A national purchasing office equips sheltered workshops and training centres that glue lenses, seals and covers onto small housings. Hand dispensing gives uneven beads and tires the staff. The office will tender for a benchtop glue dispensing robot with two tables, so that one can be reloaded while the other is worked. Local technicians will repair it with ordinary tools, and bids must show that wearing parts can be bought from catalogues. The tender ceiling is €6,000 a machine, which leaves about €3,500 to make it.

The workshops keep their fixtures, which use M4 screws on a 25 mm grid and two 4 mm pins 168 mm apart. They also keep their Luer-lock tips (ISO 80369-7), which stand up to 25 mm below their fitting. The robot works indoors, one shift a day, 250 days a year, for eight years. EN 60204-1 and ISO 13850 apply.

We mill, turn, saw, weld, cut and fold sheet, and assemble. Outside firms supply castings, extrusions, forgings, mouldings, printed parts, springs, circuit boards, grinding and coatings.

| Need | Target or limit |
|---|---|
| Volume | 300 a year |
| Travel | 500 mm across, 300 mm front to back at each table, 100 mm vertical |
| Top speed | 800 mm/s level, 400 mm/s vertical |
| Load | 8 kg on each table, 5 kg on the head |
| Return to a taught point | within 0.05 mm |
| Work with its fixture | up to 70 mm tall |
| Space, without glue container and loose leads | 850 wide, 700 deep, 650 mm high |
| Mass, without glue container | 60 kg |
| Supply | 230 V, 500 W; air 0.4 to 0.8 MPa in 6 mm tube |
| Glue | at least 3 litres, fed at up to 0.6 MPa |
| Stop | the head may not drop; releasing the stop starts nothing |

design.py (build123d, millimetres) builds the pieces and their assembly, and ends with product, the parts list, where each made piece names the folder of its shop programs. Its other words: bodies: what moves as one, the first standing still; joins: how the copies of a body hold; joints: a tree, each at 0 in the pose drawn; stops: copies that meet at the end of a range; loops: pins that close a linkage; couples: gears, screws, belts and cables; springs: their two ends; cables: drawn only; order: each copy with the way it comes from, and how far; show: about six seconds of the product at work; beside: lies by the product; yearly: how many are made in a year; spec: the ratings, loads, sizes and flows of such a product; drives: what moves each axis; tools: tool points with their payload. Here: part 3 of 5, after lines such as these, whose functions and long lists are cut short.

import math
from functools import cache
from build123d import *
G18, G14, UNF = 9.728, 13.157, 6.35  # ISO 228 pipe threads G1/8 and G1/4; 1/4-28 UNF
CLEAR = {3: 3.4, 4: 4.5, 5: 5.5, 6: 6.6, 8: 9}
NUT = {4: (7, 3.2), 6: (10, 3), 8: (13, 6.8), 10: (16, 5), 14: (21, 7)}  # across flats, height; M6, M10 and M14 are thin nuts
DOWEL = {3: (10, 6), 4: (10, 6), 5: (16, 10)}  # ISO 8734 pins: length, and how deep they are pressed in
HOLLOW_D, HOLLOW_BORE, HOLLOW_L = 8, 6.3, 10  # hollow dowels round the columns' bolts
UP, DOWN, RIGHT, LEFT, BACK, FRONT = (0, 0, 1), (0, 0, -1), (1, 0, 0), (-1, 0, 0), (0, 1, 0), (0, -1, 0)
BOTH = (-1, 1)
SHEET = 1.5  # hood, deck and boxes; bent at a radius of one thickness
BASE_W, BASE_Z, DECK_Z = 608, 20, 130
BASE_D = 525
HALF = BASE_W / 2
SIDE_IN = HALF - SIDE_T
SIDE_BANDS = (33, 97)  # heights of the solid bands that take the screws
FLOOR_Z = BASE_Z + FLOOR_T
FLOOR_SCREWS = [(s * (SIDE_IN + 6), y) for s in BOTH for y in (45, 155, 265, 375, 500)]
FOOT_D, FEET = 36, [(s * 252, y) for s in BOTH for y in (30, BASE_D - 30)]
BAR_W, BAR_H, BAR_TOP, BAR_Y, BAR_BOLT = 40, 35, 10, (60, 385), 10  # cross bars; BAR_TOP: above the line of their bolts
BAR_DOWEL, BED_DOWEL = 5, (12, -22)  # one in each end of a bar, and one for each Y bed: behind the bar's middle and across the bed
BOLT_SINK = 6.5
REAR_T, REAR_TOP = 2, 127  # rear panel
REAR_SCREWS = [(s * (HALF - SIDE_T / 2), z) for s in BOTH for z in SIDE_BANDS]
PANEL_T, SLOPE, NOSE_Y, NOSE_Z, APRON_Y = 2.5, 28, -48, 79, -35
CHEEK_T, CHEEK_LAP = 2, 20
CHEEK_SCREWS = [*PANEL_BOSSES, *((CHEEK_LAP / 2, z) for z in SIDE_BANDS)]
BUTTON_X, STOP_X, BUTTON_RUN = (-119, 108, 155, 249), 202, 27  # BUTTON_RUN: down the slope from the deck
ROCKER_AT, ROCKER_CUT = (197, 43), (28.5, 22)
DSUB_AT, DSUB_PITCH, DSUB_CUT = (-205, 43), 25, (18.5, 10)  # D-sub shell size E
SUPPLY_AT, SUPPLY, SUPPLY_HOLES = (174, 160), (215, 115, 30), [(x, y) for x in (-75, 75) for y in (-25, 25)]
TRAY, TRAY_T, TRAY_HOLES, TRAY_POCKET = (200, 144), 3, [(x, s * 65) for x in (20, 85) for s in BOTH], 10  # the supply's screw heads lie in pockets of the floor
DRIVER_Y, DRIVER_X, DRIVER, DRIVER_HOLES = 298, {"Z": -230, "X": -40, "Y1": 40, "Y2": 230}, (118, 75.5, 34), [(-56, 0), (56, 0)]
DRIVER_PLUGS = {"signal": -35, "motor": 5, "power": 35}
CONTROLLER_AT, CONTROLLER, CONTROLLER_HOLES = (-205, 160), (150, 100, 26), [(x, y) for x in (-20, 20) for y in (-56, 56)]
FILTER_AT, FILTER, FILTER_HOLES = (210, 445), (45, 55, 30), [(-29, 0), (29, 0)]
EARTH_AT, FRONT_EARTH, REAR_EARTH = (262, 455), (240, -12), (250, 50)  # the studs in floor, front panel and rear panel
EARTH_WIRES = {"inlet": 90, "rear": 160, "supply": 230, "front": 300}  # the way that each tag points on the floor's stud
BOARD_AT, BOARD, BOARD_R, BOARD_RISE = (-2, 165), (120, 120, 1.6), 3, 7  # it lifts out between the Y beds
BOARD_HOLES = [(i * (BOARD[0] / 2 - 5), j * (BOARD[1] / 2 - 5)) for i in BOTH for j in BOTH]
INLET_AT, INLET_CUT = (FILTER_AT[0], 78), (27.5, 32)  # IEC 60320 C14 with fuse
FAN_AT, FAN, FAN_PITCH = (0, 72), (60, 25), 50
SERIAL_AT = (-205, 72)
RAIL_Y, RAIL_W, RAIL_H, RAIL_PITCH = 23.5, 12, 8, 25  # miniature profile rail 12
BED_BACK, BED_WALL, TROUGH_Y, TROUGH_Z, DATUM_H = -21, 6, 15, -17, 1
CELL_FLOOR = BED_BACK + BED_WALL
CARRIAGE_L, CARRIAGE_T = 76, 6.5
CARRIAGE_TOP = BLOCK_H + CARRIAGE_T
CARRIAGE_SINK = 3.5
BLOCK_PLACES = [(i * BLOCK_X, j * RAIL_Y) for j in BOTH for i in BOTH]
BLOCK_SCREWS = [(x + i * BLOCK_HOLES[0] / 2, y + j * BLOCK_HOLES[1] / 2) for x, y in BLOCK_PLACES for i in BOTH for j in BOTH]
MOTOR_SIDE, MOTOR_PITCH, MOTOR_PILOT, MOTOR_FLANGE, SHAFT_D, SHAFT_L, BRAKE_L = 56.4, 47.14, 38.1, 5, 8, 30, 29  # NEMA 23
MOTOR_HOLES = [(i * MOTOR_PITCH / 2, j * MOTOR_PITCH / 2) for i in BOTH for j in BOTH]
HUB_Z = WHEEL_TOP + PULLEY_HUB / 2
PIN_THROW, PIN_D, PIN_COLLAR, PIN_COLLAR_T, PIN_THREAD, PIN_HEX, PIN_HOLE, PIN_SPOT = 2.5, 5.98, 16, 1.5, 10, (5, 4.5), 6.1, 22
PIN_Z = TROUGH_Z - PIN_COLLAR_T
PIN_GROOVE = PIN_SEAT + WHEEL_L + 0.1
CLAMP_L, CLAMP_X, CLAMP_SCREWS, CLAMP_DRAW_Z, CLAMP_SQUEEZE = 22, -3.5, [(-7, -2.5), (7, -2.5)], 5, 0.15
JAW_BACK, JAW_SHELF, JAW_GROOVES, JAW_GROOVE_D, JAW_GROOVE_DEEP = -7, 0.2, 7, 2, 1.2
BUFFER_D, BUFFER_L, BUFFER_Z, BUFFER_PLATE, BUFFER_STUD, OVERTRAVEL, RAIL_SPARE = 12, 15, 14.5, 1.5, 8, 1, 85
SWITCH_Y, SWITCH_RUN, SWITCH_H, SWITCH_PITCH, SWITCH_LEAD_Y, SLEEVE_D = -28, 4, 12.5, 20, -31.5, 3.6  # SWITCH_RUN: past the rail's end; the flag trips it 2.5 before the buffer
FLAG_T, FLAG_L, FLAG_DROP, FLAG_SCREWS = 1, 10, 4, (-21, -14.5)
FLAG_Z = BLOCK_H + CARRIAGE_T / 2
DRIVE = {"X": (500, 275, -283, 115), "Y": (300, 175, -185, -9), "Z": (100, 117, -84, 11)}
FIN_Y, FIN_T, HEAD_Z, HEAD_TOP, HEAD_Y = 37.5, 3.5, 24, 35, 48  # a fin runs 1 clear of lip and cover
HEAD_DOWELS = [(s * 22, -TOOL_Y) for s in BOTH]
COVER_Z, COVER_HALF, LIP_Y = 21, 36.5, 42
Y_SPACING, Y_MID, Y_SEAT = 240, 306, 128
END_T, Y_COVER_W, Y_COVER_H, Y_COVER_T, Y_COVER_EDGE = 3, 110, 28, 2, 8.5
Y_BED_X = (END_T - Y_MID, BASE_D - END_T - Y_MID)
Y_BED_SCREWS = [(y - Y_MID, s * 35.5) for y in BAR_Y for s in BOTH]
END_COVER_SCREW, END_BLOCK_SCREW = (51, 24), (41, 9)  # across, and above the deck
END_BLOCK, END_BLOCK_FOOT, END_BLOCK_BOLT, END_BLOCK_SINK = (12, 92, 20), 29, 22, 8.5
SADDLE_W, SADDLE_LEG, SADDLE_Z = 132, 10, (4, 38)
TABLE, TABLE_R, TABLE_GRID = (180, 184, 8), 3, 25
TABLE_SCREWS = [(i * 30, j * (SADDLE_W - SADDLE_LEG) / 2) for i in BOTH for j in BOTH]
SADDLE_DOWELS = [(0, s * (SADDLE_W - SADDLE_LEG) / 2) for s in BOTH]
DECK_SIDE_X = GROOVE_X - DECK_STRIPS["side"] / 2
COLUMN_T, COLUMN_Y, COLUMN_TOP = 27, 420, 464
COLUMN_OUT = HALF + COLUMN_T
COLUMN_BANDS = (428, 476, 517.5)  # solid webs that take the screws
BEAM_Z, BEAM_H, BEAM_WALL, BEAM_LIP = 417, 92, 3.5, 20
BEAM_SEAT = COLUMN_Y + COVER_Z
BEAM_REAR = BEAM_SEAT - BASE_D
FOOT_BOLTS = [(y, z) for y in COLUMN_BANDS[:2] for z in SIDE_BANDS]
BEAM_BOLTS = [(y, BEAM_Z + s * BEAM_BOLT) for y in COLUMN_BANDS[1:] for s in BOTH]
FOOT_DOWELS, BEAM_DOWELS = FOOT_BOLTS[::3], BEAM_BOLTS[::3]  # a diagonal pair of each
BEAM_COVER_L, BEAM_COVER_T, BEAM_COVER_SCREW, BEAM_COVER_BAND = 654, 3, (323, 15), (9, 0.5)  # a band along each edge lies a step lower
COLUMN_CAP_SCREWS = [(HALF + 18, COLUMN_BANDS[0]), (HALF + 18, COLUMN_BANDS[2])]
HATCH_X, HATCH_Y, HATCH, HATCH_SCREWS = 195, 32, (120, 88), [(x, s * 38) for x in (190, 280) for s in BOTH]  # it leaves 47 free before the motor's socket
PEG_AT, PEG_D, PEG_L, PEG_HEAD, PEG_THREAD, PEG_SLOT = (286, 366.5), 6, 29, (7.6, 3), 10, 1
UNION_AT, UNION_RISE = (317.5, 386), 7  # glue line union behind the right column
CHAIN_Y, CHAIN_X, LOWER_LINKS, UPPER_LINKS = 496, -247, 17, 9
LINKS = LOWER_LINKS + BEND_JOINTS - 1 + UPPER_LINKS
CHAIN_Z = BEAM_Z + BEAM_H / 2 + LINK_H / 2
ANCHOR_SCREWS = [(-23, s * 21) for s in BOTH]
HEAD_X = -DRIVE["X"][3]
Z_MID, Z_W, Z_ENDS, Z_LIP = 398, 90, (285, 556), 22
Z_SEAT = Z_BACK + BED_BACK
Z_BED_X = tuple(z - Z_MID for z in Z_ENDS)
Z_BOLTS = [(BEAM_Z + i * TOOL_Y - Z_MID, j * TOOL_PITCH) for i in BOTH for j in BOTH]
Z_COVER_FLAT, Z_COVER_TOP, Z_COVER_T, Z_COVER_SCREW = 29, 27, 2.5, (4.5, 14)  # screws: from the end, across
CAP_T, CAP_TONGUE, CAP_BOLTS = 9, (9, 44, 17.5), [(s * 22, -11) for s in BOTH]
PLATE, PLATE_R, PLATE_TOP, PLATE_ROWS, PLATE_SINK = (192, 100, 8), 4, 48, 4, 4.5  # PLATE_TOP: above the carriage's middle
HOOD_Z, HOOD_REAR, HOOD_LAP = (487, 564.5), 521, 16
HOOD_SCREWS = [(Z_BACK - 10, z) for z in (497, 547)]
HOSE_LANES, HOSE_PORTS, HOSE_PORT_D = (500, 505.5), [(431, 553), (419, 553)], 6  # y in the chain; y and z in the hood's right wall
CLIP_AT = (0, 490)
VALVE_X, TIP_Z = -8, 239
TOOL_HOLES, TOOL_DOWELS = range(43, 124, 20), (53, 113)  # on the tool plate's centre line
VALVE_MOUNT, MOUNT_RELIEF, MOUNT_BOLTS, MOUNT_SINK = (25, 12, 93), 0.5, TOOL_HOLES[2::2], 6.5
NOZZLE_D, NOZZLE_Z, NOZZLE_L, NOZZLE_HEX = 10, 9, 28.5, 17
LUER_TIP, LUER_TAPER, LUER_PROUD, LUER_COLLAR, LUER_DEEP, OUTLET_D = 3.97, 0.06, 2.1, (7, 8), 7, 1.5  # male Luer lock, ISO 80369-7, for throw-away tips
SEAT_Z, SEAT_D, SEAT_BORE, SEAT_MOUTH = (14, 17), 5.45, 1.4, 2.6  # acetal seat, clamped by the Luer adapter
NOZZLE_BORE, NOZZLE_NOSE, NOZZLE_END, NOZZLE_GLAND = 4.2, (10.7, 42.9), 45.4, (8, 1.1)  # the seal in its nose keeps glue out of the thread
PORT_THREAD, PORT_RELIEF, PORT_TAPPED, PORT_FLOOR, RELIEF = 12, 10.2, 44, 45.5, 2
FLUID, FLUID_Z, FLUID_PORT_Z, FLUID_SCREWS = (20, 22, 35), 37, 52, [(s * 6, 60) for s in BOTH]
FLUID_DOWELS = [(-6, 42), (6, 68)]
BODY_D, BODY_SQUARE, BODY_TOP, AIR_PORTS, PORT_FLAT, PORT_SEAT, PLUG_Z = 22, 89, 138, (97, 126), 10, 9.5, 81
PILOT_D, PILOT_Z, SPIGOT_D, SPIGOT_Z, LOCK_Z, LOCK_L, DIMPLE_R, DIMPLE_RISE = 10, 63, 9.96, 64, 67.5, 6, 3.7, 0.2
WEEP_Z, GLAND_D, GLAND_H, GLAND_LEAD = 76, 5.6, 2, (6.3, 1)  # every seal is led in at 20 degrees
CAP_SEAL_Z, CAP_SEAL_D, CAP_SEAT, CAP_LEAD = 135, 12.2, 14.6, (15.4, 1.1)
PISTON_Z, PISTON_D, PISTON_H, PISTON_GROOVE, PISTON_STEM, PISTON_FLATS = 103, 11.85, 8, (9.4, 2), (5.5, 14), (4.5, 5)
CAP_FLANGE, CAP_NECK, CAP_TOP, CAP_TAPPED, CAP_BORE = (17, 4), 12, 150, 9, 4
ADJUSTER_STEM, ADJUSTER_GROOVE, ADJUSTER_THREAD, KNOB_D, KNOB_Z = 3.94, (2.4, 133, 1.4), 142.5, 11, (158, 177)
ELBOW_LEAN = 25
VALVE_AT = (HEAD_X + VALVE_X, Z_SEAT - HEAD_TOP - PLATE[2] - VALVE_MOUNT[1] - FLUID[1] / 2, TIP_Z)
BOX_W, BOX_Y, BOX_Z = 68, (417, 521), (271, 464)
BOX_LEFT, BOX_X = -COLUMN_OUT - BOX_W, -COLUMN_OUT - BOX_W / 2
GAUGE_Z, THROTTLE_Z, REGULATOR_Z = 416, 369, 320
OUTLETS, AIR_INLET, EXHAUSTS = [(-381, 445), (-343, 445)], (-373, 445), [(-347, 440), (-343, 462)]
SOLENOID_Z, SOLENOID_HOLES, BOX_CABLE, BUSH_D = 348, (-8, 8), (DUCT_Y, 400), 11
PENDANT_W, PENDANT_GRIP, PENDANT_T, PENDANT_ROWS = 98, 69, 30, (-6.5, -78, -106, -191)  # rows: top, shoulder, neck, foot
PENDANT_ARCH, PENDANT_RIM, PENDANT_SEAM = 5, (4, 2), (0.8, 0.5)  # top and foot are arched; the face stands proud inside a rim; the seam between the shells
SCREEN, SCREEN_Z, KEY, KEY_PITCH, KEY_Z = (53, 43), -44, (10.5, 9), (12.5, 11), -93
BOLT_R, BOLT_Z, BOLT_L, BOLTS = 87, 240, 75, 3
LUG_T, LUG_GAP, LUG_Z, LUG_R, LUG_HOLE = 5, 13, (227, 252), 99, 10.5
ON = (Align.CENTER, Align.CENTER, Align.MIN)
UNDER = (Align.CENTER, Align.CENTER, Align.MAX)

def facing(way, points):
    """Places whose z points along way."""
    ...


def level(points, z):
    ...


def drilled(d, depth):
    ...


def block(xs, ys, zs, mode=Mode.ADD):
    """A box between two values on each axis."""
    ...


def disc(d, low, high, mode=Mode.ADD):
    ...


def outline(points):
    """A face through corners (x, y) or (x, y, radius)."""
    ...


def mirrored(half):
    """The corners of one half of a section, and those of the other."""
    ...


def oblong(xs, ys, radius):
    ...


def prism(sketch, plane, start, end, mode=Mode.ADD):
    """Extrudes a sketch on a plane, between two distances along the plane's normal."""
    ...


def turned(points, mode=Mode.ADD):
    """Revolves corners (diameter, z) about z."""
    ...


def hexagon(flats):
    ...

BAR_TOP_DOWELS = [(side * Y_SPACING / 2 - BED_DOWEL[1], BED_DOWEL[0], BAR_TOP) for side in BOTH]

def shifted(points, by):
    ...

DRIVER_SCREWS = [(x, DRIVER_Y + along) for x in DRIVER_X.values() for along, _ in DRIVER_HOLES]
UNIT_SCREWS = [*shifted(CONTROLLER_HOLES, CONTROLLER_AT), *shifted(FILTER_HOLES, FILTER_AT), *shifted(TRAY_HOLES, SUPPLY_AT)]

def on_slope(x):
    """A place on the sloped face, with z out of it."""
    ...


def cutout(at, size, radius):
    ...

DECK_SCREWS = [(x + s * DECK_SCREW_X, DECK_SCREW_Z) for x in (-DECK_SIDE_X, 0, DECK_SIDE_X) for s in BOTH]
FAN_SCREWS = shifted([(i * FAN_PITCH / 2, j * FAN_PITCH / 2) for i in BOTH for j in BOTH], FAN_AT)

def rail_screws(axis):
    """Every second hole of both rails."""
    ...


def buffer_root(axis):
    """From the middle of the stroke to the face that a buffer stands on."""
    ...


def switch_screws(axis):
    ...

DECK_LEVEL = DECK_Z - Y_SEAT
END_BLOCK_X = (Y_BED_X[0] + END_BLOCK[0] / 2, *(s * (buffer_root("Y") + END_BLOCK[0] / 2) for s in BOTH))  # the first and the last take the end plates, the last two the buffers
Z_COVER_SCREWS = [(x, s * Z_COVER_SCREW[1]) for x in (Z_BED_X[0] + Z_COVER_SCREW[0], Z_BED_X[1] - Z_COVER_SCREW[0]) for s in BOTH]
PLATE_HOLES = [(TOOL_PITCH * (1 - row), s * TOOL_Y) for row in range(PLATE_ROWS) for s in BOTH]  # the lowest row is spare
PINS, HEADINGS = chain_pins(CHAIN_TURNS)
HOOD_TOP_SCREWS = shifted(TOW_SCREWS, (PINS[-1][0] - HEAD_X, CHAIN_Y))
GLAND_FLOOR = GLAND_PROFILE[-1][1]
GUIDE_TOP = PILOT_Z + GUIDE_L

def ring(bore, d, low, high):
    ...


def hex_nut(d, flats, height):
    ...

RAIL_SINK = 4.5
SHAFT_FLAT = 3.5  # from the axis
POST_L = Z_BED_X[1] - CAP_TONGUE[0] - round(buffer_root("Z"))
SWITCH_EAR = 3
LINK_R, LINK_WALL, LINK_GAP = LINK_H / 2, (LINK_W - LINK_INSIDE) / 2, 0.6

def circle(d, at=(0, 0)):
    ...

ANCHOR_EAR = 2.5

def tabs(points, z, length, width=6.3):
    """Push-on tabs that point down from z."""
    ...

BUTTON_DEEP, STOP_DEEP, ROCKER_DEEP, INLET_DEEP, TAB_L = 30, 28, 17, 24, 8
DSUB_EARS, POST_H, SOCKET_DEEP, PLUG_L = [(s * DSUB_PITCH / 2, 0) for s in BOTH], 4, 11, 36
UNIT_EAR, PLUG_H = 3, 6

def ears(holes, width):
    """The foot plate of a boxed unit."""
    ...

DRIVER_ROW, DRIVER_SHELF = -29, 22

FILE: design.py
@cache
def make_stepper_driver():
    length, width, height = DRIVER
    with BuildPart() as part:
        ears(DRIVER_HOLES, width)
        prism(outline([(-width / 2, 0), (width / 2, 0), (width / 2, height), (DRIVER_ROW + 9, height), (DRIVER_ROW + 9, DRIVER_SHELF), (-width / 2, DRIVER_SHELF)]), Plane.YZ, 8 - length / 2, length / 2 - 8)
        with Locations(*[(x, DRIVER_ROW, DRIVER_SHELF) for x in DRIVER_PLUGS.values()]):
            Box(22, 11, PLUG_H, align=ON)
    return part.part


CONTROLLER_PLUGS = {name: (17 * (k - 3.5), y) for y, names in ((40, ("Z home", "X home", "Z", "X", "Y1 home", "Y2 home", "Y1", "Y2")), (-40, ("pendant", "serial", 0, 1, 2, 3, "logic", "control")))
                    for k, name in enumerate(names)}


@cache
def make_controller():
    with BuildPart() as part:
        ears(CONTROLLER_HOLES, CONTROLLER[1] + 21)
        Box(*CONTROLLER, align=ON)
        with Locations(*level(CONTROLLER_PLUGS.values(), CONTROLLER[2])):
            Box(14, 9, PLUG_H, align=ON)
    return part.part


FILTER_TABS = {"L in": (-7, 20), "N in": (7, 20), "L out": (-7, -20), "N out": (7, -20)}
FILTER_TOP = 2


@cache
def make_mains_filter():
    with BuildPart() as part:
        ears(FILTER_HOLES, 16)
        prism(cutout((0, 0), FILTER[:2], 3), Plane.XY, 0, FILTER[2] - FILTER_TOP)
    return part.part


@cache
def make_filter_terminals():
    """The plate that insulates the filter's tabs from its earthed can."""
    with BuildPart() as part:
        prism(cutout((0, 0), FILTER[:2], 3), Plane.XY, FILTER[2] - FILTER_TOP, FILTER[2])
        tabs(FILTER_TABS.values(), FILTER[2] + TAB_L, TAB_L)
    return part.part


TAG_T, TAG_L = 0.8, 16


@cache
def make_earth_tag():
    with BuildPart() as part:
        disc(8.5, 0, TAG_T)
        block((0, TAG_L), (-2, 2), (0, TAG_T))
        block((7, TAG_L), (-3, 3), (0, 5))
        disc(4.3, 0, TAG_T, Mode.SUBTRACT)
    return part.part


@cache
def make_fan_frame():
    side, deep = FAN
    with BuildPart() as part:
        prism(cutout((0, 0), (side, side), 4), Plane.XY, 0, deep)
        disc(side - 3, 0, deep, Mode.SUBTRACT)
        disc(31, 0, 3)
        with PolarLocations(side / 4, 3, 30):
            Box(side / 2, 3, 3, align=ON)
        with Locations((0, 0, deep)):
            with GridLocations(FAN_PITCH, FAN_PITCH, 2, 2):
                drilled(4.3, deep)
    return part.part


@cache
def make_fan_rotor():
    with BuildPart() as part:
        disc(31, 3, FAN[1] - 1)
        with Locations((0, 0, FAN[1] / 2 + 1)):
            with PolarLocations(20, 7):
                Box(14, 18, 1, rotation=(50, 0, 0))
    return part.part


# ================================================================ bought: teach pendant; its origin is the peg, and its face looks to -y
def pendant_outline(inset=0):
    top, shoulder, neck, foot = PENDANT_ROWS
    wide, slim, top, foot = PENDANT_W / 2 - inset, PENDANT_GRIP / 2 - inset, top - inset, foot + inset
    half = [(19, foot, 40), (slim - 0.5, foot + PENDANT_ARCH - 2, 7.5 - inset), (slim, neck + inset / 2, 30), (wide, shoulder + inset / 2, 25), (wide - 1, top - PENDANT_ARCH, 7.5 - inset), (17, top, 150)]
    return outline(mirrored(half))


KEY_PLACES = [((column - 1.5) * KEY_PITCH[0], KEY_Z - row * KEY_PITCH[1]) for row in range(7) for column in range(4)]
SOFT_KEYS, SOFT_KEY_Z = [(-19, KEY[0]), (0, 16), (19, KEY[0])], -80


def keys(grown=0):
    with BuildSketch() as sketch:
        with Locations(*KEY_PLACES):
            RectangleRounded(KEY[0] + grown, KEY[1] + grown, 1.8)
        for x, width in SOFT_KEYS:
            with Locations((x, SOFT_KEY_Z)):
                RectangleRounded(width + grown, KEY[1] + grown, 1.8)
    return sketch.sketch


HANDLE_W, HANDLE_T, HANDLE_Y = 54, 6, (4, 10)


@cache
def make_pendant_case():
    face, foot, (rim, proud), (seam, deep) = PENDANT_T / 2, PENDANT_ROWS[3], PENDANT_RIM, PENDANT_SEAM
    with BuildPart() as part:
        prism(pendant_outline(), Plane.XZ, -face, face - proud)
        fillet([edge for side in (0, -1) for edge in part.faces().sort_by(Axis.Y)[side].edges()], 3)
        prism(pendant_outline(rim), Plane.XZ, face - proud, face)
        fillet(part.faces().sort_by(Axis.Y)[0].edges(), 1.5)
        prism(pendant_outline(-1) - pendant_outline(deep), Plane.XZ, -seam / 2, seam / 2, Mode.SUBTRACT)
        prism(cutout((0, SCREEN_Z), (SCREEN[0] + 4, SCREEN[1] + 4), 1), Plane.XZ, face - 1.5, face, Mode.SUBTRACT)
        prism(cutout((0, SCREEN_Z), SCREEN, 0.5), Plane.XZ, face - 3.5, face, Mode.SUBTRACT)
        prism(keys(0.6), Plane.XZ, face - 2, face, Mode.SUBTRACT)
        prism(keypad_mat(), Plane.XZ, face - 3, face - 2, Mode.SUBTRACT)
        prism(cutout((0, 0), (18, 9.7), 3), Plane.XY, foot, foot + 5, Mode.SUBTRACT)
        with Locations(*facing(DOWN, level(DSUB_EARS, foot))):
            drilled(3, 4.5)
    return part.part


def keypad_mat():
    return oblong((-2.1 * KEY_PITCH[0], 2.1 * KEY_PITCH[0]), (KEY_Z - 6.6 * KEY_PITCH[1], SOFT_KEY_Z + 6.5), 2)


@cache
def make_pendant_keypad():
    face = PENDANT_T / 2
    with BuildPart() as part:
        prism(keypad_mat(), Plane.XZ, face - 3, face - 2)
        prism(keys(), Plane.XZ, face - 2, face + 1.5)
    return part.part


@cache
def make_pendant_screen():
    with BuildPart() as part:
        prism(cutout((0, SCREEN_Z), SCREEN, 0.5), Plane.XZ, PENDANT_T / 2 - 3.5, PENDANT_T / 2 - 1.5)
    return part.part


@cache
def make_pendant_handle():
    out, root, under, (front, back) = HANDLE_W / 2, PENDANT_ROWS[0] - 3, PEG_D / 2, HANDLE_Y
    with BuildPart() as part:
        prism(outline(mirrored([(out - HANDLE_T, under, 4), (out - HANDLE_T, root), (out, root), (out, under + HANDLE_T, 10)])), Plane.XZ, -back, -front)
        prism(pendant_outline(), Plane.XZ, -back, -front, Mode.SUBTRACT)
    return part.part


# ================================================================ bought: air and glue fittings; a seat lies on z = 0 and the thread points down
ELBOW_H, ELBOW_REACH, ELBOW_HEX = 12, 18.5, 4


def along_elbow(d, start, end, mode=Mode.ADD):
    prism(circle(d, (0, ELBOW_H)), Plane.YZ, start, end, mode)


@cache
def make_elbow_stud(thread):
    with BuildPart() as part:
        prism(hexagon(8), Plane.XY, 0, ELBOW_HEX)
        disc(thread, -4, 0)
        disc(2.5, -4, ELBOW_HEX, Mode.SUBTRACT)
    return part.part


@cache
def make_elbow(tube):
    with BuildPart() as part:
        turned([(0, ELBOW_HEX), (10, ELBOW_HEX), (10, ELBOW_H + 4, 2), (0, ELBOW_H + 4)])
        along_elbow(tube + 6.5, -4, ELBOW_REACH - 2.2)
        along_elbow(tube, -1, ELBOW_REACH, Mode.SUBTRACT)
        disc(2.5, ELBOW_HEX, ELBOW_H, Mode.SUBTRACT)
    return part.part


@cache
def make_collar(tube):
    """The release collar of a push-in fitting."""
    with BuildPart() as part:
        turned([(tube, 0), (tube + 3, 0), (tube + 3, 1), (tube + 7, 1), (tube + 7, 2.2), (tube, 2.2)])
    return part.part


@cache
def make_luer_adapter():
    (crest, root), shoulder = LUER_COLLAR, NOZZLE_Z - 0.2
    with BuildPart() as part:
        turned([(OUTLET_D, -LUER_PROUD), (LUER_TIP, -LUER_PROUD), (LUER_TIP + LUER_TAPER * (LUER_PROUD + LUER_DEEP), LUER_DEEP), (root, LUER_DEEP), (root, 2), (crest, 1.5), (crest, 0), (NOZZLE_D - 1, 0),
                (NOZZLE_D, 0.5), (NOZZLE_D, shoulder), (UNF, shoulder), (UNF, SEAT_Z[0] - 0.5), (UNF - 1, SEAT_Z[0]), (OUTLET_D, SEAT_Z[0])])
    return part.part


BULKHEAD_IN = 13.5
FITTINGS = {"bulkhead": (10, BULKHEAD_IN, 12, 7, 4), "inlet": (14, BULKHEAD_IN, 17, 11, 6), "tank": (G18, 8, 14, 14, 6)}  # thread, its length, flats, height, tube


@cache
def make_fitting(kind):
    thread, length, flats, height, tube = FITTINGS[kind]
    with BuildPart() as part:
        prism(hexagon(flats), Plane.XY, 0, 0.65 * height)
        turned([(0, -length), (thread, -length), (thread, 0), (flats - 1, 0), (flats - 1, height, 1), (0, height)])
        disc(tube, -length, height, Mode.SUBTRACT)
    return part.part


@cache
def make_silencer(length):
    with BuildPart() as part:
        prism(hexagon(12), Plane.XY, 0, 4)
        turned([(0, -BULKHEAD_IN), (10, -BULKHEAD_IN), (10, 0), (11.5, 0), (11.5, length, 1), (0, length)])
        disc(4, -BULKHEAD_IN, length - 2, Mode.SUBTRACT)
    return part.part


PORT_L = 7


def ports(way, points):
    """Built-in push-in ports for 4 mm tube."""
    with Locations(*facing(way, points)):
        disc(9, 0, PORT_L)
        disc(4, 0, PORT_L, Mode.SUBTRACT)


GAUGE_D, GAUGE_DEEP, DIAL_Z = 40, 20, 1.5


@cache
def make_panel_gauge():
    with BuildPart() as part:
        turned([(0, -GAUGE_DEEP), (GAUGE_D, -GAUGE_DEEP), (GAUGE_D, 0), (43, 0), (42, 6, 1.5), (36, 6), (36, DIAL_Z), (0, DIAL_Z)])
        ports(DOWN, [(0, 0, -GAUGE_DEEP)])
    return part.part


@cache
def make_gauge_nut():
    return ring(GAUGE_D, 47, 0, 5)


@cache
def make_dial():
    with BuildPart() as part:
        disc(36, 0, 1)
        with Locations((0, 0, 1)):
            with PolarLocations(14.5, 11, -45, 270, endpoint=True):
                Box(4, 0.7, 0.4, align=UNDER, mode=Mode.SUBTRACT)
    return part.part


@cache
def make_pointer():
    with BuildPart() as part:
        disc(4, 1, 2.6)
        prism(outline([(-8, -1.2), (14, -0.3), (14, 0.3), (-8, 1.2)]), Plane.XY, 1.8, 2.4)
    return part.part


THROTTLE_DEEP, THROTTLE_PORTS = 24, [(s * 5, 0) for s in BOTH]


@cache
def make_throttle():
    with BuildPart() as part:
        block((-10, 10), (-10, 10), (-THROTTLE_DEEP, -SHEET))
        turned([(0, -SHEET), (12, -SHEET), (12, 5), (5, 5), (5, 16), (0, 16)])
        ports(DOWN, level(THROTTLE_PORTS, -THROTTLE_DEEP))
    return part.part


@cache
def make_throttle_nut():
    return hex_nut(12, 14, 3)


@cache
def make_throttle_knob():
    with BuildPart() as part:
        turned([(5, 9), (14, 9), (14, 19, 1), (0, 19), (0, 16), (5, 16)])
        with Locations((0, 0, 19)):
            with PolarLocations(7.2, 20):  # knurl
                drilled(1.2, 10)
    return part.part


REGULATOR_W, REGULATOR_DEEP, REGULATOR_NECK = 36, 44, 30
REGULATOR_IN, REGULATOR_OUTS = (-8, 6), [(-11, -37), (5, -37)]


def regulator_body(deep):
    """Its panel face lies on z = -SHEET; the bonnet and the fluted knob point up."""
    prism(cutout((0, 0), (REGULATOR_W, REGULATOR_W), 5), Plane.XY, -deep, -SHEET)
    turned([(0, -SHEET), (REGULATOR_NECK, -SHEET), (REGULATOR_NECK, 9), (24, 9), (24, 12), (28, 12), (26, 32, 3), (14, 32), (14, 31), (0, 31)])
    with Locations((0, 0, 32)):
        with PolarLocations(14.6, 12):
            drilled(3.5, 17)


@cache
def make_regulator():
    with BuildPart() as part:
        regulator_body(REGULATOR_DEEP)
        ports(DOWN, level([REGULATOR_IN], -REGULATOR_DEEP))
        ports(BACK, [(x, REGULATOR_W / 2, z) for x, z in REGULATOR_OUTS])
    return part.part


@cache
def make_regulator_nut():
    with BuildPart() as part:
        turned([(REGULATOR_NECK, 0), (37, 0), (37, 7, 1.5), (REGULATOR_NECK, 7)])
    return part.part


SOLENOID_T = 18
SOLENOID_PORTS = {"P": (8, 0), "R": (8, -20), "S": (8, 20), "A": (19, -10), "B": (19, 10)}  # from its screws: to the rear, and up


@cache
def make_solenoid_coil():
    with BuildPart() as part:
        block((-SOLENOID_T, 0), (-8, 10), (30, 60))
    return part.part


@cache
def make_solenoid_valve():
    """It lies on x = 0."""
    with BuildPart() as part:
        block((-SOLENOID_T, 0), (-6, 25), (-30, 30))
        ports(LEFT, [(-SOLENOID_T, y, z) for y, z in SOLENOID_PORTS.values()])
        with Locations(*facing(LEFT, [(-SOLENOID_T, 0, z) for z in SOLENOID_HOLES])):
            drilled(3.3, SOLENOID_T)
    return part.part


GLUE_D, UNION_L, UNION_DROP, CLIP_REACH, CLIP_LEG = 6, 36, 11, 10, 2.4


@cache
def make_glue_union():
    """Its ear lies on z = 0; the tube runs along x."""
    with BuildPart() as part:
        prism(circle(13, (-UNION_DROP, UNION_RISE)), Plane.YZ, -UNION_L / 2, UNION_L / 2)
        block((-5, 5), (-UNION_DROP, 4), (0, CLIP_LEG))
        prism(circle(GLUE_D, (-UNION_DROP, UNION_RISE)), Plane.YZ, -UNION_L / 2, UNION_L / 2, Mode.SUBTRACT)
        disc(CLEAR[3], 0, CLIP_LEG, Mode.SUBTRACT)
    return part.part


CLIP_RISE = GLUE_D / 2 + CLIP_LEG / 2


@cache
def make_tube_clip():
    """Its screw stands at the origin; the tube runs along x."""
    with BuildPart() as part:
        prism(circle(2 * CLIP_RISE, (CLIP_REACH, CLIP_RISE)), Plane.YZ, -5, 5)
        block((-5, 5), (-5, CLIP_REACH), (0, CLIP_LEG))
        prism(circle(GLUE_D, (CLIP_REACH, CLIP_RISE)), Plane.YZ, -5, 5, Mode.SUBTRACT)
        disc(CLEAR[3], 0, CLIP_LEG, Mode.SUBTRACT)
    return part.part


# ================================================================ bought: tank fittings
TANK_PIN_GRIP, TANK_CLIP_T, EYE_NUT_H = LUG_GAP + 2 * LUG_T + 0.8, 1, 14


@cache
def make_swing_bolt():
    with BuildPart() as part:
        prism(circle(18), Plane.XZ, -6, 6)
        turned([(0, 6), (10, 6), (10, BOLT_L - 1), (8, BOLT_L), (0, BOLT_L)])
        prism(circle(10.1), Plane.XZ, -6, 6, Mode.SUBTRACT)
    return part.part

@cache
def make_swing_pin():
    groove = -TANK_PIN_GRIP - TANK_CLIP_T - 0.05
    with BuildPart() as part:
        turned([(0, groove - 2), (9, groove - 2), (10, groove - 1.5), (10, groove), (8, groove), (8, -TANK_PIN_GRIP), (10, -TANK_PIN_GRIP), (10, 0), (15, 0), (15, 2.5, 1.5), (0, 2.5)])
    return part.part


@cache
def make_eye_nut():
    with BuildPart() as part:
        turned([(0, 0), (24, 0), (24, 6, 2), (15, EYE_NUT_H - 2), (0, EYE_NUT_H - 2)])
        with Locations(*facing(BACK, [(0, 0, 27)])):
            Torus(16, 3.8)
        disc(10, 0, 20, Mode.SUBTRACT)
    return part.part


NIPPLE_H, TANK_REGULATOR_Z, TANK_GAUGE = 15, -19, (25, 46)


@cache
def make_nipple():
    with BuildPart() as part:
        prism(hexagon(15), Plane.XY, 0, NIPPLE_H)
        disc(G14, -8, NIPPLE_H + 8)
        disc(7, -8, NIPPLE_H + 8, Mode.SUBTRACT)
    return part.part


@cache
def make_tank_regulator():
    """Air comes in at +y and leaves at -y; the gauge screws in at +x."""
    half = REGULATOR_W / 2
    with BuildPart() as part:
        regulator_body(2 * -TANK_REGULATOR_Z)
        for way, d, bore in ((FRONT, G14, 7), (BACK, G18, 6), (RIGHT, G18, 3)):
            with Locations(*facing(way, [Vector(way) * half + (0, 0, TANK_REGULATOR_Z)])):
                drilled(d, 9)
                drilled(bore, half)
    return part.part


@cache
def make_tank_gauge():
    back, front = (z - REGULATOR_W / 2 for z in TANK_GAUGE)
    with BuildPart() as part:
        turned([(0, -8), (G18, -8), (G18, 0), (13, 0), (13, back), (39, back, 3), (39, front), (36, front), (36, front - 3), (0, front - 3)])
    return part.part


VENT_H = 9


@cache
def make_vent_valve():
    with BuildPart() as part:
        prism(hexagon(14), Plane.XY, 0, 21)
        disc(G18, -7, 0)
        prism(circle(7, (0, VENT_H)), Plane.XZ, 0, 11)
        disc(5, -7, 21, Mode.SUBTRACT)
    return part.part


@cache
def make_vent_lever():
    with BuildPart() as part:
        prism(outline([(4, VENT_H - 4, 3), (4, VENT_H + 4, 3), (-38, VENT_H + 1, 2), (-38, VENT_H - 5, 2)]), Plane.XZ, 11, 14)
    return part.part


@cache
def make_relief_valve():
    with BuildPart() as part:
        prism(hexagon(14), Plane.XY, 0, 15)
        disc(G18, -7, 0)
        disc(8, 15, 18)
        disc(5, -7, 8, Mode.SUBTRACT)
        prism(circle(3, (0, 12)), Plane.YZ, -9, 9, Mode.SUBTRACT)
    return part.part


# ================================================================ assembly: every step places its copies
PLACES, BODIES, JOINS, SCREWS = {}, {"frame": []}, [], {}
HERE = Location()
CAP, BUTTON, SUNK = "Cap screw", "Button screw", "Countersunk screw"


def frame(origin, x, z):
    return Plane(origin, x_dir=x, z_dir=z).location


def toward(place, way):
    """A direction of a place, in the product."""
    return [round(v, 6) for v in (place * Pos(way)).position - place.position]


def spot(place, *point):
    return [round(v, 3) for v in (place * Pos(*point)).position]


def within(place, places):
    return [place * (p if isinstance(p, Location) else Pos(p)) for p in places]


def copies(name, places, body="frame"):
    first = len(PLACES.setdefault(name, []))
    PLACES[name] += within(HERE, places)
    names = [f"{name}-{k + 1}" for k in range(first, len(PLACES[name]))]
    BODIES.setdefault(body, []).extend(names)
    return names


def last(name):
    return f"{name}-{len(PLACES[name])}"


def put(names, places, way=None, travel=60, body="frame", **more):
    """Several names: the parts of one unit, which share their place."""
    step = {"put": [copy for name in ([names] if isinstance(names, str) else names) for copy in copies(name, places, body)], **more}
    return {**step, "from": list(way), "travel": travel} if way else step


def screw(kind, d, length, places, body="frame", room=10):
    name = f"{kind} M{d}x{length}"
    SCREWS[name] = (kind, d, length)
    places = within(HERE, places)
    return put(name, places, toward(places[0], UP), length + room, body)


def group(name, steps, way=None, travel=60, **more):
    return [{"group": name, "steps": steps}, {"put": ["@" + name], **({"from": list(way), "travel": travel} if way else {}), **more}]


def join(a, b, how):
    JOINS.append([last(a), last(b), how])


def clinch(name, places, sheet, way, travel=20, body="frame"):
    """Self-clinching parts, pressed into a sheet that is placed already."""
    step = put(name, places, way, travel, body)
    JOINS.extend([copy, last(sheet), "press"] for copy in step["put"])
    return step


def dowels(d, places, piece, body="frame"):
    """Pins, pressed into the face of a piece that is placed already."""
    length, deep = DOWEL[d]
    return clinch(f"Dowel {d}x{length}", [place * Pos(0, 0, -deep) for place in places], piece, toward(places[0], UP), body=body)


def hollow_dowels(side, points, piece):
    """Half of each stands out toward the column."""
    return clinch("Hollow dowel", facing((side, 0, 0), [(side * (HALF - HOLLOW_L / 2), y, z) for y, z in points]), piece, (side, 0, 0))


def fitting(name, kind, place, body="frame"):
    """A straight push-in fitting with its collar."""
    step = put(name, [place], toward(place, UP), 30, body)
    step["put"] += copies(f"{name} collar", [place * Pos(0, 0, FITTINGS[kind][3])], body)
    return step


# ---------------------------------------------------------------- base
FLOOR = Pos(0, 0, FLOOR_Z)
BOARD_PLACE = FLOOR * Pos(*BOARD_AT, BOARD_RISE)
TRAY_PLACE = FLOOR * Pos(*SUPPLY_AT)
DRIVER_PLACE = {axis: FLOOR * Pos(x, DRIVER_Y) * Rot(0, 0, math.copysign(90, -x)) for axis, x in DRIVER_X.items()}  # the plugs look to the middle
REAR_Y = BASE_D + REAR_T
ROCKER_PLACE = frame((ROCKER_AT[0], APRON_Y, ROCKER_AT[1]), RIGHT, FRONT)
DSUB_PLACE = frame((DSUB_AT[0], APRON_Y, DSUB_AT[1]), RIGHT, FRONT)
SERIAL_PLACE = frame((SERIAL_AT[0], REAR_Y, SERIAL_AT[1]), LEFT, BACK)
INLET_PLACE = frame((INLET_AT[0], REAR_Y, INLET_AT[1]), LEFT, BACK)
FAN_PLACE = frame((FAN_AT[0], BASE_D, FAN_AT[1]), RIGHT, FRONT)
EARTH = FLOOR * Pos(*EARTH_AT)
EARTH_TAGS = {name: EARTH * Pos(0, 0, k * TAG_T + NUT[4][1] * (k > 0)) * Rot(0, 0, turn) for k, (name, turn) in enumerate(EARTH_WIRES.items())}  # the inlet's tag has a nut of its own
PANEL_TAGS = {"front": Pos(*FRONT_EARTH, BASE_Z + PANEL_T), "rear": frame((REAR_EARTH[0], BASE_D, REAR_EARTH[1]), UP, FRONT)}


def bonding_steps(side, panel, t):
    tag = PANEL_TAGS[side]
    path = [toward(tag, (0, 0, 12)), [0, 30 if side == "front" else -30, 0]]
    return [clinch("Bonding stud", [tag * Pos(0, 0, -t)], panel, toward(tag, DOWN)), put("Earth tag", [tag], path=path), put("Nyloc nut", [tag * Pos(0, 0, TAG_T)], path=path)]


def side_bolts(side):
    return screw(CAP, 6, 25, facing((side, 0, 0), [(side * (HALF - BOLT_SINK), y + s * BAR_BOLT, SIDE_BANDS[1]) for y in BAR_Y for s in BOTH]))


def bar_steps(y):
    place = Pos(0, y, SIDE_BANDS[1])
    bar = [put("Cross bar", [place]),
           *[dowels(BAR_DOWEL, within(place, facing((side, 0, 0), [(side * SIDE_IN, 0, 0)])), "Cross bar") for side in BOTH],
           dowels(BAR_DOWEL, within(place, BAR_TOP_DOWELS), "Cross bar")]
    return group(f"bar at {y}", bar, RIGHT)


def base_steps():
    first, *others = EARTH_TAGS.values()
    supply = [put("Supply tray", [TRAY_PLACE]),
              put("Power supply", [TRAY_PLACE * Pos(0, 0, TRAY_T)], UP),
              screw(BUTTON, 4, 6, within(TRAY_PLACE, facing(DOWN, level(SUPPLY_HOLES, 0))))]
    floor = [put("Floor", [(0, 0, BASE_Z)]),
             clinch("Clinch nut M4", facing(DOWN, level([*DRIVER_SCREWS, *UNIT_SCREWS], BASE_Z)), "Floor", DOWN),
             clinch("Standoff", level(shifted(BOARD_HOLES, BOARD_AT), BASE_Z), "Floor", DOWN),
             clinch("Earth stud", level([EARTH_AT], BASE_Z), "Floor", DOWN),
             put(["Foot", "Foot pad"], level(FEET, 0), DOWN),
             put("Nut M8", level(FEET, FLOOR_Z), UP),
             *group("supply", supply, UP),
             put("Stepper driver", DRIVER_PLACE.values(), UP),
             put("Controller", level([CONTROLLER_AT], FLOOR_Z), UP),
             put(["Mains filter", "Filter terminals"], level([FILTER_AT], FLOOR_Z), UP),
             screw(BUTTON, 4, 8, level([*DRIVER_SCREWS, *UNIT_SCREWS], FLOOR_Z + UNIT_EAR), room=40),
             put("Earth tag", [first], UP),
             put("Nut M4", [first * Pos(0, 0, TAG_T)], UP),
             *[put("Earth tag", [tag], UP) for tag in others],
             put("Nyloc nut", [others[-1] * Pos(0, 0, TAG_T)], UP),
             put("Power board", [BOARD_PLACE], UP),
             screw(BUTTON, 3, 6, within(BOARD_PLACE, level(BOARD_HOLES, BOARD[2])), room=30)]
    return [put("Left side", [HERE]),
            *[step for y in BAR_Y for step in bar_steps(y)],
            side_bolts(-1),
            put("Right side", [HERE], RIGHT),
            side_bolts(1),
            *group("floor", floor, DOWN, 70),
            screw(BUTTON, 4, 10, facing(DOWN, level(FLOOR_SCREWS, BASE_Z)))]


def socket_steps(place, panel):
    return [put("D-sub socket", [place * Pos(0, 0, -panel)], toward(place, DOWN), 40),
            put("Jack post", within(place, level(DSUB_EARS, 0)), toward(place, UP), 20)]


def panel_steps():
    buttons, stop, out = [on_slope(x) for x in BUTTON_X], on_slope(STOP_X), toward(on_slope(0), UP)
    behind = [toward(stop, (0, 0, -40)), [0, 40, 0]]
    front = [put("Front panel", [HERE]),
             *bonding_steps("front", "Front panel", PANEL_T),
             *[put(["Button body", "Button"], [place], out) for place in buttons],
             put("Button nut", [place * Pos(0, 0, -PANEL_T - 3) for place in buttons], path=behind),
             put(["Stop body", "Stop head"], [stop], out),
             put("Stop nut", [stop * Pos(0, 0, -PANEL_T - 4)], path=behind),
             put(["Rocker housing", "Rocker"], [ROCKER_PLACE], FRONT),
             *socket_steps(DSUB_PLACE, PANEL_T)]
    join("Rocker housing", "Front panel", "snap")
    rear = [put("Rear panel", [(0, BASE_D, 0)]),
            clinch("Clinch nut M3", facing(FRONT, [(x, BASE_D, z) for x, z in DECK_SCREWS]), "Rear panel", FRONT),
            *bonding_steps("rear", "Rear panel", REAR_T),
            put("Mains inlet", [INLET_PLACE], BACK),
            put(["Fan frame", "Fan rotor"], [FAN_PLACE], FRONT),
            screw(CAP, 4, 35, facing(BACK, [(x, REAR_Y, z) for x, z in FAN_SCREWS])),
            put("Nyloc nut", facing(FRONT, [(x, BASE_D - FAN[1], z) for x, z in FAN_SCREWS]), FRONT, 20),
            *socket_steps(SERIAL_PLACE, REAR_T)]
    join("Mains inlet", "Rear panel", "snap")
    steps = [*group("front panel", front, FRONT), *group("rear panel", rear, BACK),
             screw(BUTTON, 4, 10, facing(BACK, [(x, REAR_Y, z) for x, z in REAR_SCREWS]))]
    for side in BOTH:
        steps += [put("Cheek", [(side * (HALF + CHEEK_T / 2) - CHEEK_T / 2, 0, 0)], (side, 0, 0)),
                  screw(BUTTON, 4, 10, facing((side, 0, 0), [(side * (HALF + CHEEK_T), y, z) for y, z in CHEEK_SCREWS]))]
    return [*steps,
            put("Centre deck", [(0, 0, DECK_Z)], BACK, BASE_D + 20),
            put("Side deck", [(s * DECK_SIDE_X, 0, DECK_Z) for s in BOTH], BACK, BASE_D + 20),
            screw(BUTTON, 3, 6, facing(BACK, [(x, REAR_Y + SHEET, z) for x, z in DECK_SCREWS]))]


# ---------------------------------------------------------------- the four axes
FRAME = {"Y1": frame((-Y_SPACING / 2, Y_MID, Y_SEAT), BACK, UP), "Y2": frame((Y_SPACING / 2, Y_MID, Y_SEAT), BACK, UP),
         "X": frame((0, BEAM_SEAT, BEAM_Z), LEFT, FRONT), "Z": frame((HEAD_X, Z_SEAT, Z_MID), UP, FRONT)}
LINK_OF = {"Y1": ("frame", "left table"), "Y2": ("frame", "right table"), "X": ("frame", "head"), "Z": ("head", "slide")}
NAMED = {axis: {} for axis in FRAME}  # the copies that the joints name


def remember(axis, **names):
    NAMED[axis].update({key: last(name) for key, name in names.items()})


def travel(axis):
    """A carriage's range from buffer to buffer along its frame's x, from where it is drawn."""
    stroke, _, _, drawn = DRIVE[axis[0]]
    return [end * (stroke / 2 + OVERTRAVEL) - drawn for end in BOTH]


def carriage_place(axis):
    return FRAME[axis] * Pos(DRIVE[axis[0]][3], 0, 0)


def pulley_steps(axis):
    """The motor with its pulley, on a bare bed."""
    place, (body, _), (_, motor, _, _) = FRAME[axis], LINK_OF[axis], DRIVE[axis[0]]
    case, shaft = ("Brake motor", "Brake motor shaft") if axis == "Z" else ("Motor", "Motor shaft")
    flange_at = place * Pos(motor, 0, BED_BACK)
    up, down, rotor = toward(place, UP), toward(place, DOWN), f"{axis} rotor"
    drive = [{"put": [*copies(case, [flange_at], body), *copies(shaft, [flange_at], rotor)]},
             put("Pulley", [place * Pos(motor, 0, 0)], up, 30, rotor)]
    for way, tip in ((RIGHT, SHAFT_FLAT), (BACK, SHAFT_D / 2)):
        drive.append(put("Set screw", within(place, facing(way, [Vector(way) * (tip + 4) + (motor, 0, HUB_Z)])), toward(place, way), 30, rotor))
    steps = [*group(f"{axis} motor", drive, down, 100),
             screw(CAP, 4, 12, within(flange_at, facing(DOWN, level(MOTOR_HOLES, -MOTOR_FLANGE))), body, 85)]
    remember(axis, case=case, shaft=shaft, pulley="Pulley")
    return steps


def belt_steps(axis):
    """The belt gets its idler and its clamp on the bench. It is hooked round the pulley before the idler's stud drops into its hole, and is tensioned before the nut locks the eccentric."""
    place, (body, moving), kind, up = FRAME[axis], LINK_OF[axis], axis[0], toward(FRAME[axis], UP)
    clamp, wheel = carriage_place(axis) * Pos(CLAMP_X, 0, 0), place * Pos(DRIVE[kind][2], 0, 0)
    pin = wheel * Pos(0, 0, PIN_Z)
    roller = put("Idler", [wheel], up, 60, f"{axis} idler")
    roller["put"] += copies("Bearing inner ring", [wheel], body)
    belt = [put("Idler pin", [pin], body=body),
            roller,
            put("Idler clip", [pin * Pos(0, 0, PIN_GROOVE) * Rot(0, 0, 180)], toward(place, RIGHT), 20, body),
            put(f"{kind} belt", [place], body=body, in_place="threaded"),
            put("Clamp jaw", [clamp], up, 30, moving),
            put("Belt clamp", [clamp], toward(place, BACK), 20, moving),
            screw(BUTTON, 4, 16, within(clamp, facing(FRONT, [(0, JAW_BACK, CLAMP_DRAW_Z)])), moving)]
    remember(axis, belt=f"{kind} belt", clamp="Clamp jaw", idler="Idler")
    return [*group(f"{axis} belt", belt, up, 55),
            put("Idler nut", within(place, facing(DOWN, [(DRIVE[kind][2], -PIN_THROW, BED_BACK)])), toward(place, DOWN), 80, body)]


def drive_steps(axis):
    """All that stands still on a bed, and its belt."""
    place, (body, _), kind, up = FRAME[axis], LINK_OF[axis], axis[0], toward(FRAME[axis], UP)
    steps = [*pulley_steps(axis), *belt_steps(axis),
             put(f"{kind} rail", within(place, [(0, s * RAIL_Y, 0) for s in BOTH]), up, 40, body),
             screw(CAP, 3, 8, within(place, level(rail_screws(kind), RAIL_H - RAIL_SINK)), body, 25),
             put("Lead sleeve", within(place, [(switch_screws(kind)[0][0], SWITCH_LEAD_Y, 0)]), up, 45, body),
             put("Home switch", within(place, [(switch_screws(kind)[0][0], SWITCH_Y, 0)]), up, 40, body),
             screw(CAP, 3, 8, within(place, level(switch_screws(kind), SWITCH_EAR)), body, 25)]
    join("Lead sleeve", {"X": "Beam", "Y": "Y bed", "Z": "Z housing"}[kind], "press")
    return steps


def carriage_steps(axis):
    """The carriage gets its blocks on the bench, slides onto the rails as one, and is screwed to the belt's jaw."""
    car, (_, moving), kind = carriage_place(axis), LINK_OF[axis], axis[0]
    name, pins = ("Saddle", level(SADDLE_DOWELS, SADDLE_Z[1])) if kind == "Y" else ("Carriage", level(HEAD_DOWELS, HEAD_TOP))
    sunk, idler_end = CARRIAGE_TOP - CARRIAGE_SINK, {"X": -HALF, "Y": Y_BED_X[0], "Z": Z_BED_X[0]}[kind]
    carriage = [put(name, [car], body=moving),
                dowels(4, within(car, pins), name, moving),
                put("Guide block", within(car, level(BLOCK_PLACES, 0)), toward(car, DOWN), 30, moving),
                screw(CAP, 3, 6, within(car, level(BLOCK_SCREWS, sunk)), moving, 25),
                put("Home flag", [car * Pos(CARRIAGE_L / 2, 0, 0)], toward(car, RIGHT), 20, moving),
                screw(BUTTON, 3, 5, within(car, facing(RIGHT, [(CARRIAGE_L / 2 + FLAG_T, y, FLAG_Z) for y in FLAG_SCREWS])), moving)]
    remember(axis, carriage=name)
    return [*group(f"{axis} carriage", carriage, toward(car, LEFT), DRIVE[kind][3] + CARRIAGE_L / 2 + FLAG_L + 2 - idler_end),
            screw(CAP, 3, 12, within(car, level(shifted(CLAMP_SCREWS, (CLAMP_X, 0)), sunk)), moving, 25)]


def buffer_place(axis, end, behind=0):
    """end: -1 at the idler, 1 at the motor."""
    return FRAME[axis] * frame((end * (buffer_root(axis[0]) + behind), 0, BUFFER_Z), BACK, (-end, 0, 0))


def buffer_step(axis, end):
    place = buffer_place(axis, end)
    step = put(["Buffer stud", "Buffer"], [place], toward(place, UP), 20, LINK_OF[axis][0])
    NAMED[axis][end] = last("Buffer")
    return step


def y_unit_steps(axis):
    place = FRAME[axis]
    unit = [put("Y bed", [place]), *drive_steps(axis), *carriage_steps(axis), put("Y end block", [place * Pos(END_BLOCK_X[0], 0, 0)], UP)]
    for end, x in zip(BOTH, END_BLOCK_X[1:]):
        unit += group(f"{axis} stop {end}", [put("Y end block", [place * Pos(x, 0, 0)]), buffer_step(axis, end)], UP)
    unit.append(screw(CAP, 4, 20, within(place, [(x, s * END_BLOCK_BOLT, END_BLOCK[2] - END_BLOCK_SINK) for x in END_BLOCK_X for s in BOTH])))
    return [*group(f"{axis} unit", unit, UP, 120), screw(CAP, 5, 16, within(place, level(Y_BED_SCREWS, CELL_FLOOR)), room=35)]


def y_cover_steps(axis):
    place, table = FRAME[axis] * Pos(0, 0, DECK_LEVEL), LINK_OF[axis][1]
    steps = [put("Y cover", [place], UP)]
    for way, x in ((LEFT, Y_BED_X[0] - END_T), (RIGHT, Y_BED_X[1] + END_T)):
        steps.append(put("Y end plate", within(place, [(x - END_T * (way == RIGHT), 0, 0)]), toward(place, way), 20))
        for (y, z), d, length in ((END_COVER_SCREW, 3, 8), (END_BLOCK_SCREW, 4, 10)):
            steps.append(screw(BUTTON, d, length, within(place, facing(way, [(x, s * y, z) for s in BOTH]))))
    top = carriage_place(axis) * Pos(0, 0, SADDLE_Z[1])
    return [*steps, put("Table", [top], UP, 40, table), screw(SUNK, 4, 16, within(top, level(TABLE_SCREWS, TABLE[2])), table)]


# ---------------------------------------------------------------- bridge and head
def bridge_steps():
    """The left column goes onto its dowels, the beam onto the left column, and the right column onto both."""
    def bolts(side, points):
        return screw(CAP, 6, 35, facing((side, 0, 0), [(side * (COLUMN_OUT - BOLT_SINK), y, z) for y, z in points]))

    place = FRAME["X"]
    beam = [put("Beam", [place]), *drive_steps("X"), *carriage_steps("X"), *[hollow_dowels(side, BEAM_DOWELS, "Beam") for side in BOTH]]
    steps = [hollow_dowels(-1, FOOT_DOWELS, "Left side"), hollow_dowels(1, FOOT_DOWELS, "Right side"),
             *group("left column", [put("Left column", [HERE]), buffer_step("X", 1)], LEFT), bolts(-1, FOOT_BOLTS),
             *group("beam", beam, RIGHT), bolts(-1, BEAM_BOLTS),
             *group("right column", [put("Right column", [HERE]), buffer_step("X", -1)], RIGHT), bolts(1, [*FOOT_BOLTS, *BEAM_BOLTS])]
    steps.append(put("Blanking plug", within(place, facing(DOWN, [(DRIVE["X"][2], -PIN_THROW, BEAM_REAR)])), BACK, 20))
    join("Blanking plug", "Beam", "press")
    cover = place * Pos(0, 0, COVER_Z)
    return [*steps,
            put("Column cap", [Pos(0, 0, COLUMN_TOP + SHEET) * Rot(0, 180, 0), Pos(0, 0, COLUMN_TOP)], UP),
            screw(BUTTON, 3, 5, [(s * x, y, COLUMN_TOP + SHEET) for s in BOTH for x, y in COLUMN_CAP_SCREWS]),
            put("Beam hatch", [place * Pos(0, 0, BEAM_REAR - SHEET)], BACK),
            screw(BUTTON, 3, 6, within(place, facing(DOWN, level(HATCH_SCREWS, BEAM_REAR - SHEET)))),
            put("Beam cover", [cover], FRONT),
            screw(BUTTON, 3, 8, within(cover, [(i * BEAM_COVER_SCREW[0], j * BEAM_COVER_SCREW[1], BEAM_COVER_T) for i in BOTH for j in BOTH]))]


def head_steps():
    place, plate = FRAME["Z"], carriage_place("Z") * Pos(0, 0, HEAD_TOP)
    steps = [*group("Z unit", [put("Z housing", [place], body="head"), *drive_steps("Z")], FRONT, 130),
             screw(CAP, 4, 12, within(place, level(Z_BOLTS, CELL_FLOOR)), "head", 40),
             *carriage_steps("Z")]
    for end, x, turn in zip(BOTH, Z_BED_X, (180, 0)):
        cap = place * Pos(x, 0, 0) * Rot(0, 0, turn)
        post = [put("Buffer post", [buffer_place("Z", end, POST_L)], DOWN, 20, "head")] if end > 0 else []
        steps += [*group(f"Z cap {end}", [put("Z cap", [cap], body="head"), *post], toward(cap, RIGHT), 80),
                  screw(CAP, 4, 12, within(cap, facing(RIGHT, [(CAP_T - 4.5, y, z) for y, z in CAP_BOLTS])), "head"),
                  buffer_step("Z", end)]
    return [*steps,
            put("Z cover", [place], FRONT, 30, "head"),
            screw(BUTTON, 3, 8, within(place, level(Z_COVER_SCREWS, Z_COVER_TOP)), "head"),
            put("Tool plate", [plate], FRONT, 30, "slide"),
            screw(CAP, 4, 10, within(plate, level(PLATE_HOLES[:-2], PLATE[2] - PLATE_SINK)), "slide")]


def on_pin(k, heading):
    return Pos(PINS[k][0], CHAIN_Y, PINS[k][1]) * Rot(0, -heading, 0)


CLIP_PLACE = Pos(HEAD_X + CLIP_AT[0], CLIP_AT[1], HOOD_Z[1]) * Rot(0, 0, 135)
UNION_PLACE = frame((UNION_AT[0], BASE_D, UNION_AT[1]), RIGHT, BACK)


def chain_steps():
    steps = [put("Chain anchor", [on_pin(0, 0)], UP),
             screw(BUTTON, 3, 8, [(CHAIN_X + x, CHAIN_Y + y, CHAIN_Z - LINK_R + ANCHOR_EAR) for x, y in ANCHOR_SCREWS], room=25),
             *group("hood", [put("Motor hood", [(HEAD_X, 0, 0)], body="head"),
                             clinch("Clinch nut M3", facing(DOWN, [CLIP_PLACE.position - (0, 0, SHEET)]), "Motor hood", DOWN, 90, "head")], UP, 90)]
    for side in BOTH:
        steps.append(screw(BUTTON, 3, 6, facing((side, 0, 0), [(HEAD_X + side * (Z_W / 2 + SHEET), y, z) for y, z in HOOD_SCREWS]), "head"))
    return [*steps,
            put("Hose grommet", facing(RIGHT, [(HEAD_X + Z_W / 2 + SHEET, y, z) for y, z in HOSE_PORTS]), body="head", in_place="opened"),
            put("Chain end", [on_pin(LINKS, HEADINGS[-1])], RIGHT, 50, "head"),
            screw(BUTTON, 3, 8, [(HEAD_X + x, y, HOOD_Z[1]) for x, y in HOOD_TOP_SCREWS], "head"),
            *[put("Chain link", [on_pin(k, heading)], body=f"link {k + 1}", in_place="opened") for k, heading in enumerate(HEADINGS)],
            put("Tube clip", [CLIP_PLACE], UP, 20, "head"),
            screw(BUTTON, 3, 6, [CLIP_PLACE * Pos(0, 0, CLIP_LEG)], "head"),
            put("Glue union", [UNION_PLACE], BACK, 20),
            screw(BUTTON, 3, 8, [UNION_PLACE * Pos(0, 0, CLIP_LEG)])]


# ---------------------------------------------------------------- valve
VALVE = Pos(VALVE_AT)
AIR_ELBOWS = [VALVE * Pos(PORT_FLAT, 0, z) * Rot(ELBOW_LEAN, 0, 0) * frame((0, 0, 0), UP, RIGHT) for z in AIR_PORTS]
GLUE_ELBOW = VALVE * frame((-FLUID[0] / 2, 0, FLUID_PORT_Z), UP, LEFT)


def elbow_step(name, place):
    step = put([f"{name} stud", name], [place], toward(place, UP), 20, "slide")
    step["put"] += copies(f"{name} collar", [place * frame((ELBOW_REACH - 2.2, 0, ELBOW_H), UP, RIGHT)], "slide")
    return step


def valve_steps():
    def part(name, way=None, z=0, body="slide", travel=130):
        return put(name, [VALVE * Pos(0, 0, z)], way, travel, body)

    def seal(name, z, body="slide"):
        return put(name, [VALVE * Pos(0, 0, z)], body=body, in_place="opened")

    needle = [part("Piston", z=PISTON_Z, body="needle"), seal("Piston seal", PISTON_Z + PISTON_H / 2, "needle"), part("Needle", DOWN, body="needle")]
    adjuster = [part("Stroke adjuster", body="adjuster"), part("Lock nut", DOWN, CAP_TOP, "lock nut", 40), seal("Adjuster seal", ADJUSTER_GROOVE[1] + ADJUSTER_GROOVE[2] / 2, "adjuster")]
    body = [part("Valve body"), part("Needle seal", DOWN, GUIDE_TOP + GLAND_H / 2), part("Needle guide", DOWN, PILOT_Z)]
    nozzle = [part("Nozzle"), part("Valve seat", DOWN), part("Luer adapter", DOWN), part("Nozzle seal", UP, (NOZZLE_END - NOZZLE_GLAND[1] + PORT_FLOOR) / 2)]
    lock = DIMPLE_R + DIMPLE_RISE + 0.2 + LOCK_L
    valve = [part("Fluid block"),
             part("Needle seal", UP, GLAND_FLOOR + GLAND_H / 2),
             *group("valve body", body, UP),
             *[put("Lock screw", within(VALVE, facing((side, 0, 0), [(side * lock, 0, LOCK_Z)])), (side, 0, 0), 20, "slide") for side in BOTH],
             *group("nozzle", nozzle, DOWN),
             *group("needle", needle, UP, 140),
             part("Valve spring", UP, PISTON_Z + PISTON_H),
             *group("valve cap", [part("Valve cap"), seal("Cap seal", CAP_SEAL_Z + RELIEF / 2)], UP),
             *group("adjuster", adjuster, UP),
             screw(BUTTON, 5, 6, within(VALVE, facing(FRONT, [(0, -BODY_D / 2, PLUG_Z)])), "slide"),
             *[elbow_step("Air elbow", place) for place in AIR_ELBOWS],
             elbow_step("Glue elbow", GLUE_ELBOW)]
    mount = VALVE * Pos(0, FLUID[1] / 2, 0)
    pinned = [put("Valve mount", [mount], body="slide"),
              dowels(3, within(mount, facing(FRONT, [(x, 0, z) for x, z in FLUID_DOWELS])), "Valve mount", "slide"),
              dowels(4, within(mount, facing(BACK, [(-VALVE_X, VALVE_MOUNT[1], z) for z in TOOL_DOWELS])), "Valve mount", "slide")]
    return [*group("valve mount", pinned, FRONT, 30),
            screw(CAP, 4, 12, within(mount, facing(FRONT, [(-VALVE_X, MOUNT_SINK, z) for z in MOUNT_BOLTS])), "slide"),
            *group("valve", valve, FRONT),
            screw(CAP, 3, 25, within(VALVE, facing(FRONT, [(x, 3.5 - FLUID[1] / 2, z) for x, z in FLUID_SCREWS])), "slide")]


# ---------------------------------------------------------------- air box
GAUGE, THROTTLE, REGULATOR = (frame((BOX_X, BOX_Y[0], z), RIGHT, FRONT) for z in (GAUGE_Z, THROTTLE_Z, REGULATOR_Z))
SOLENOID = Pos(-COLUMN_OUT - SHEET, COLUMN_BANDS[1], SOLENOID_Z)
TOP_PORTS = facing(UP, level(OUTLETS, BOX_Z[1]))
INLET_PORT, *EXHAUST_PORTS = facing(DOWN, level([AIR_INLET, *EXHAUSTS], BOX_Z[0]))
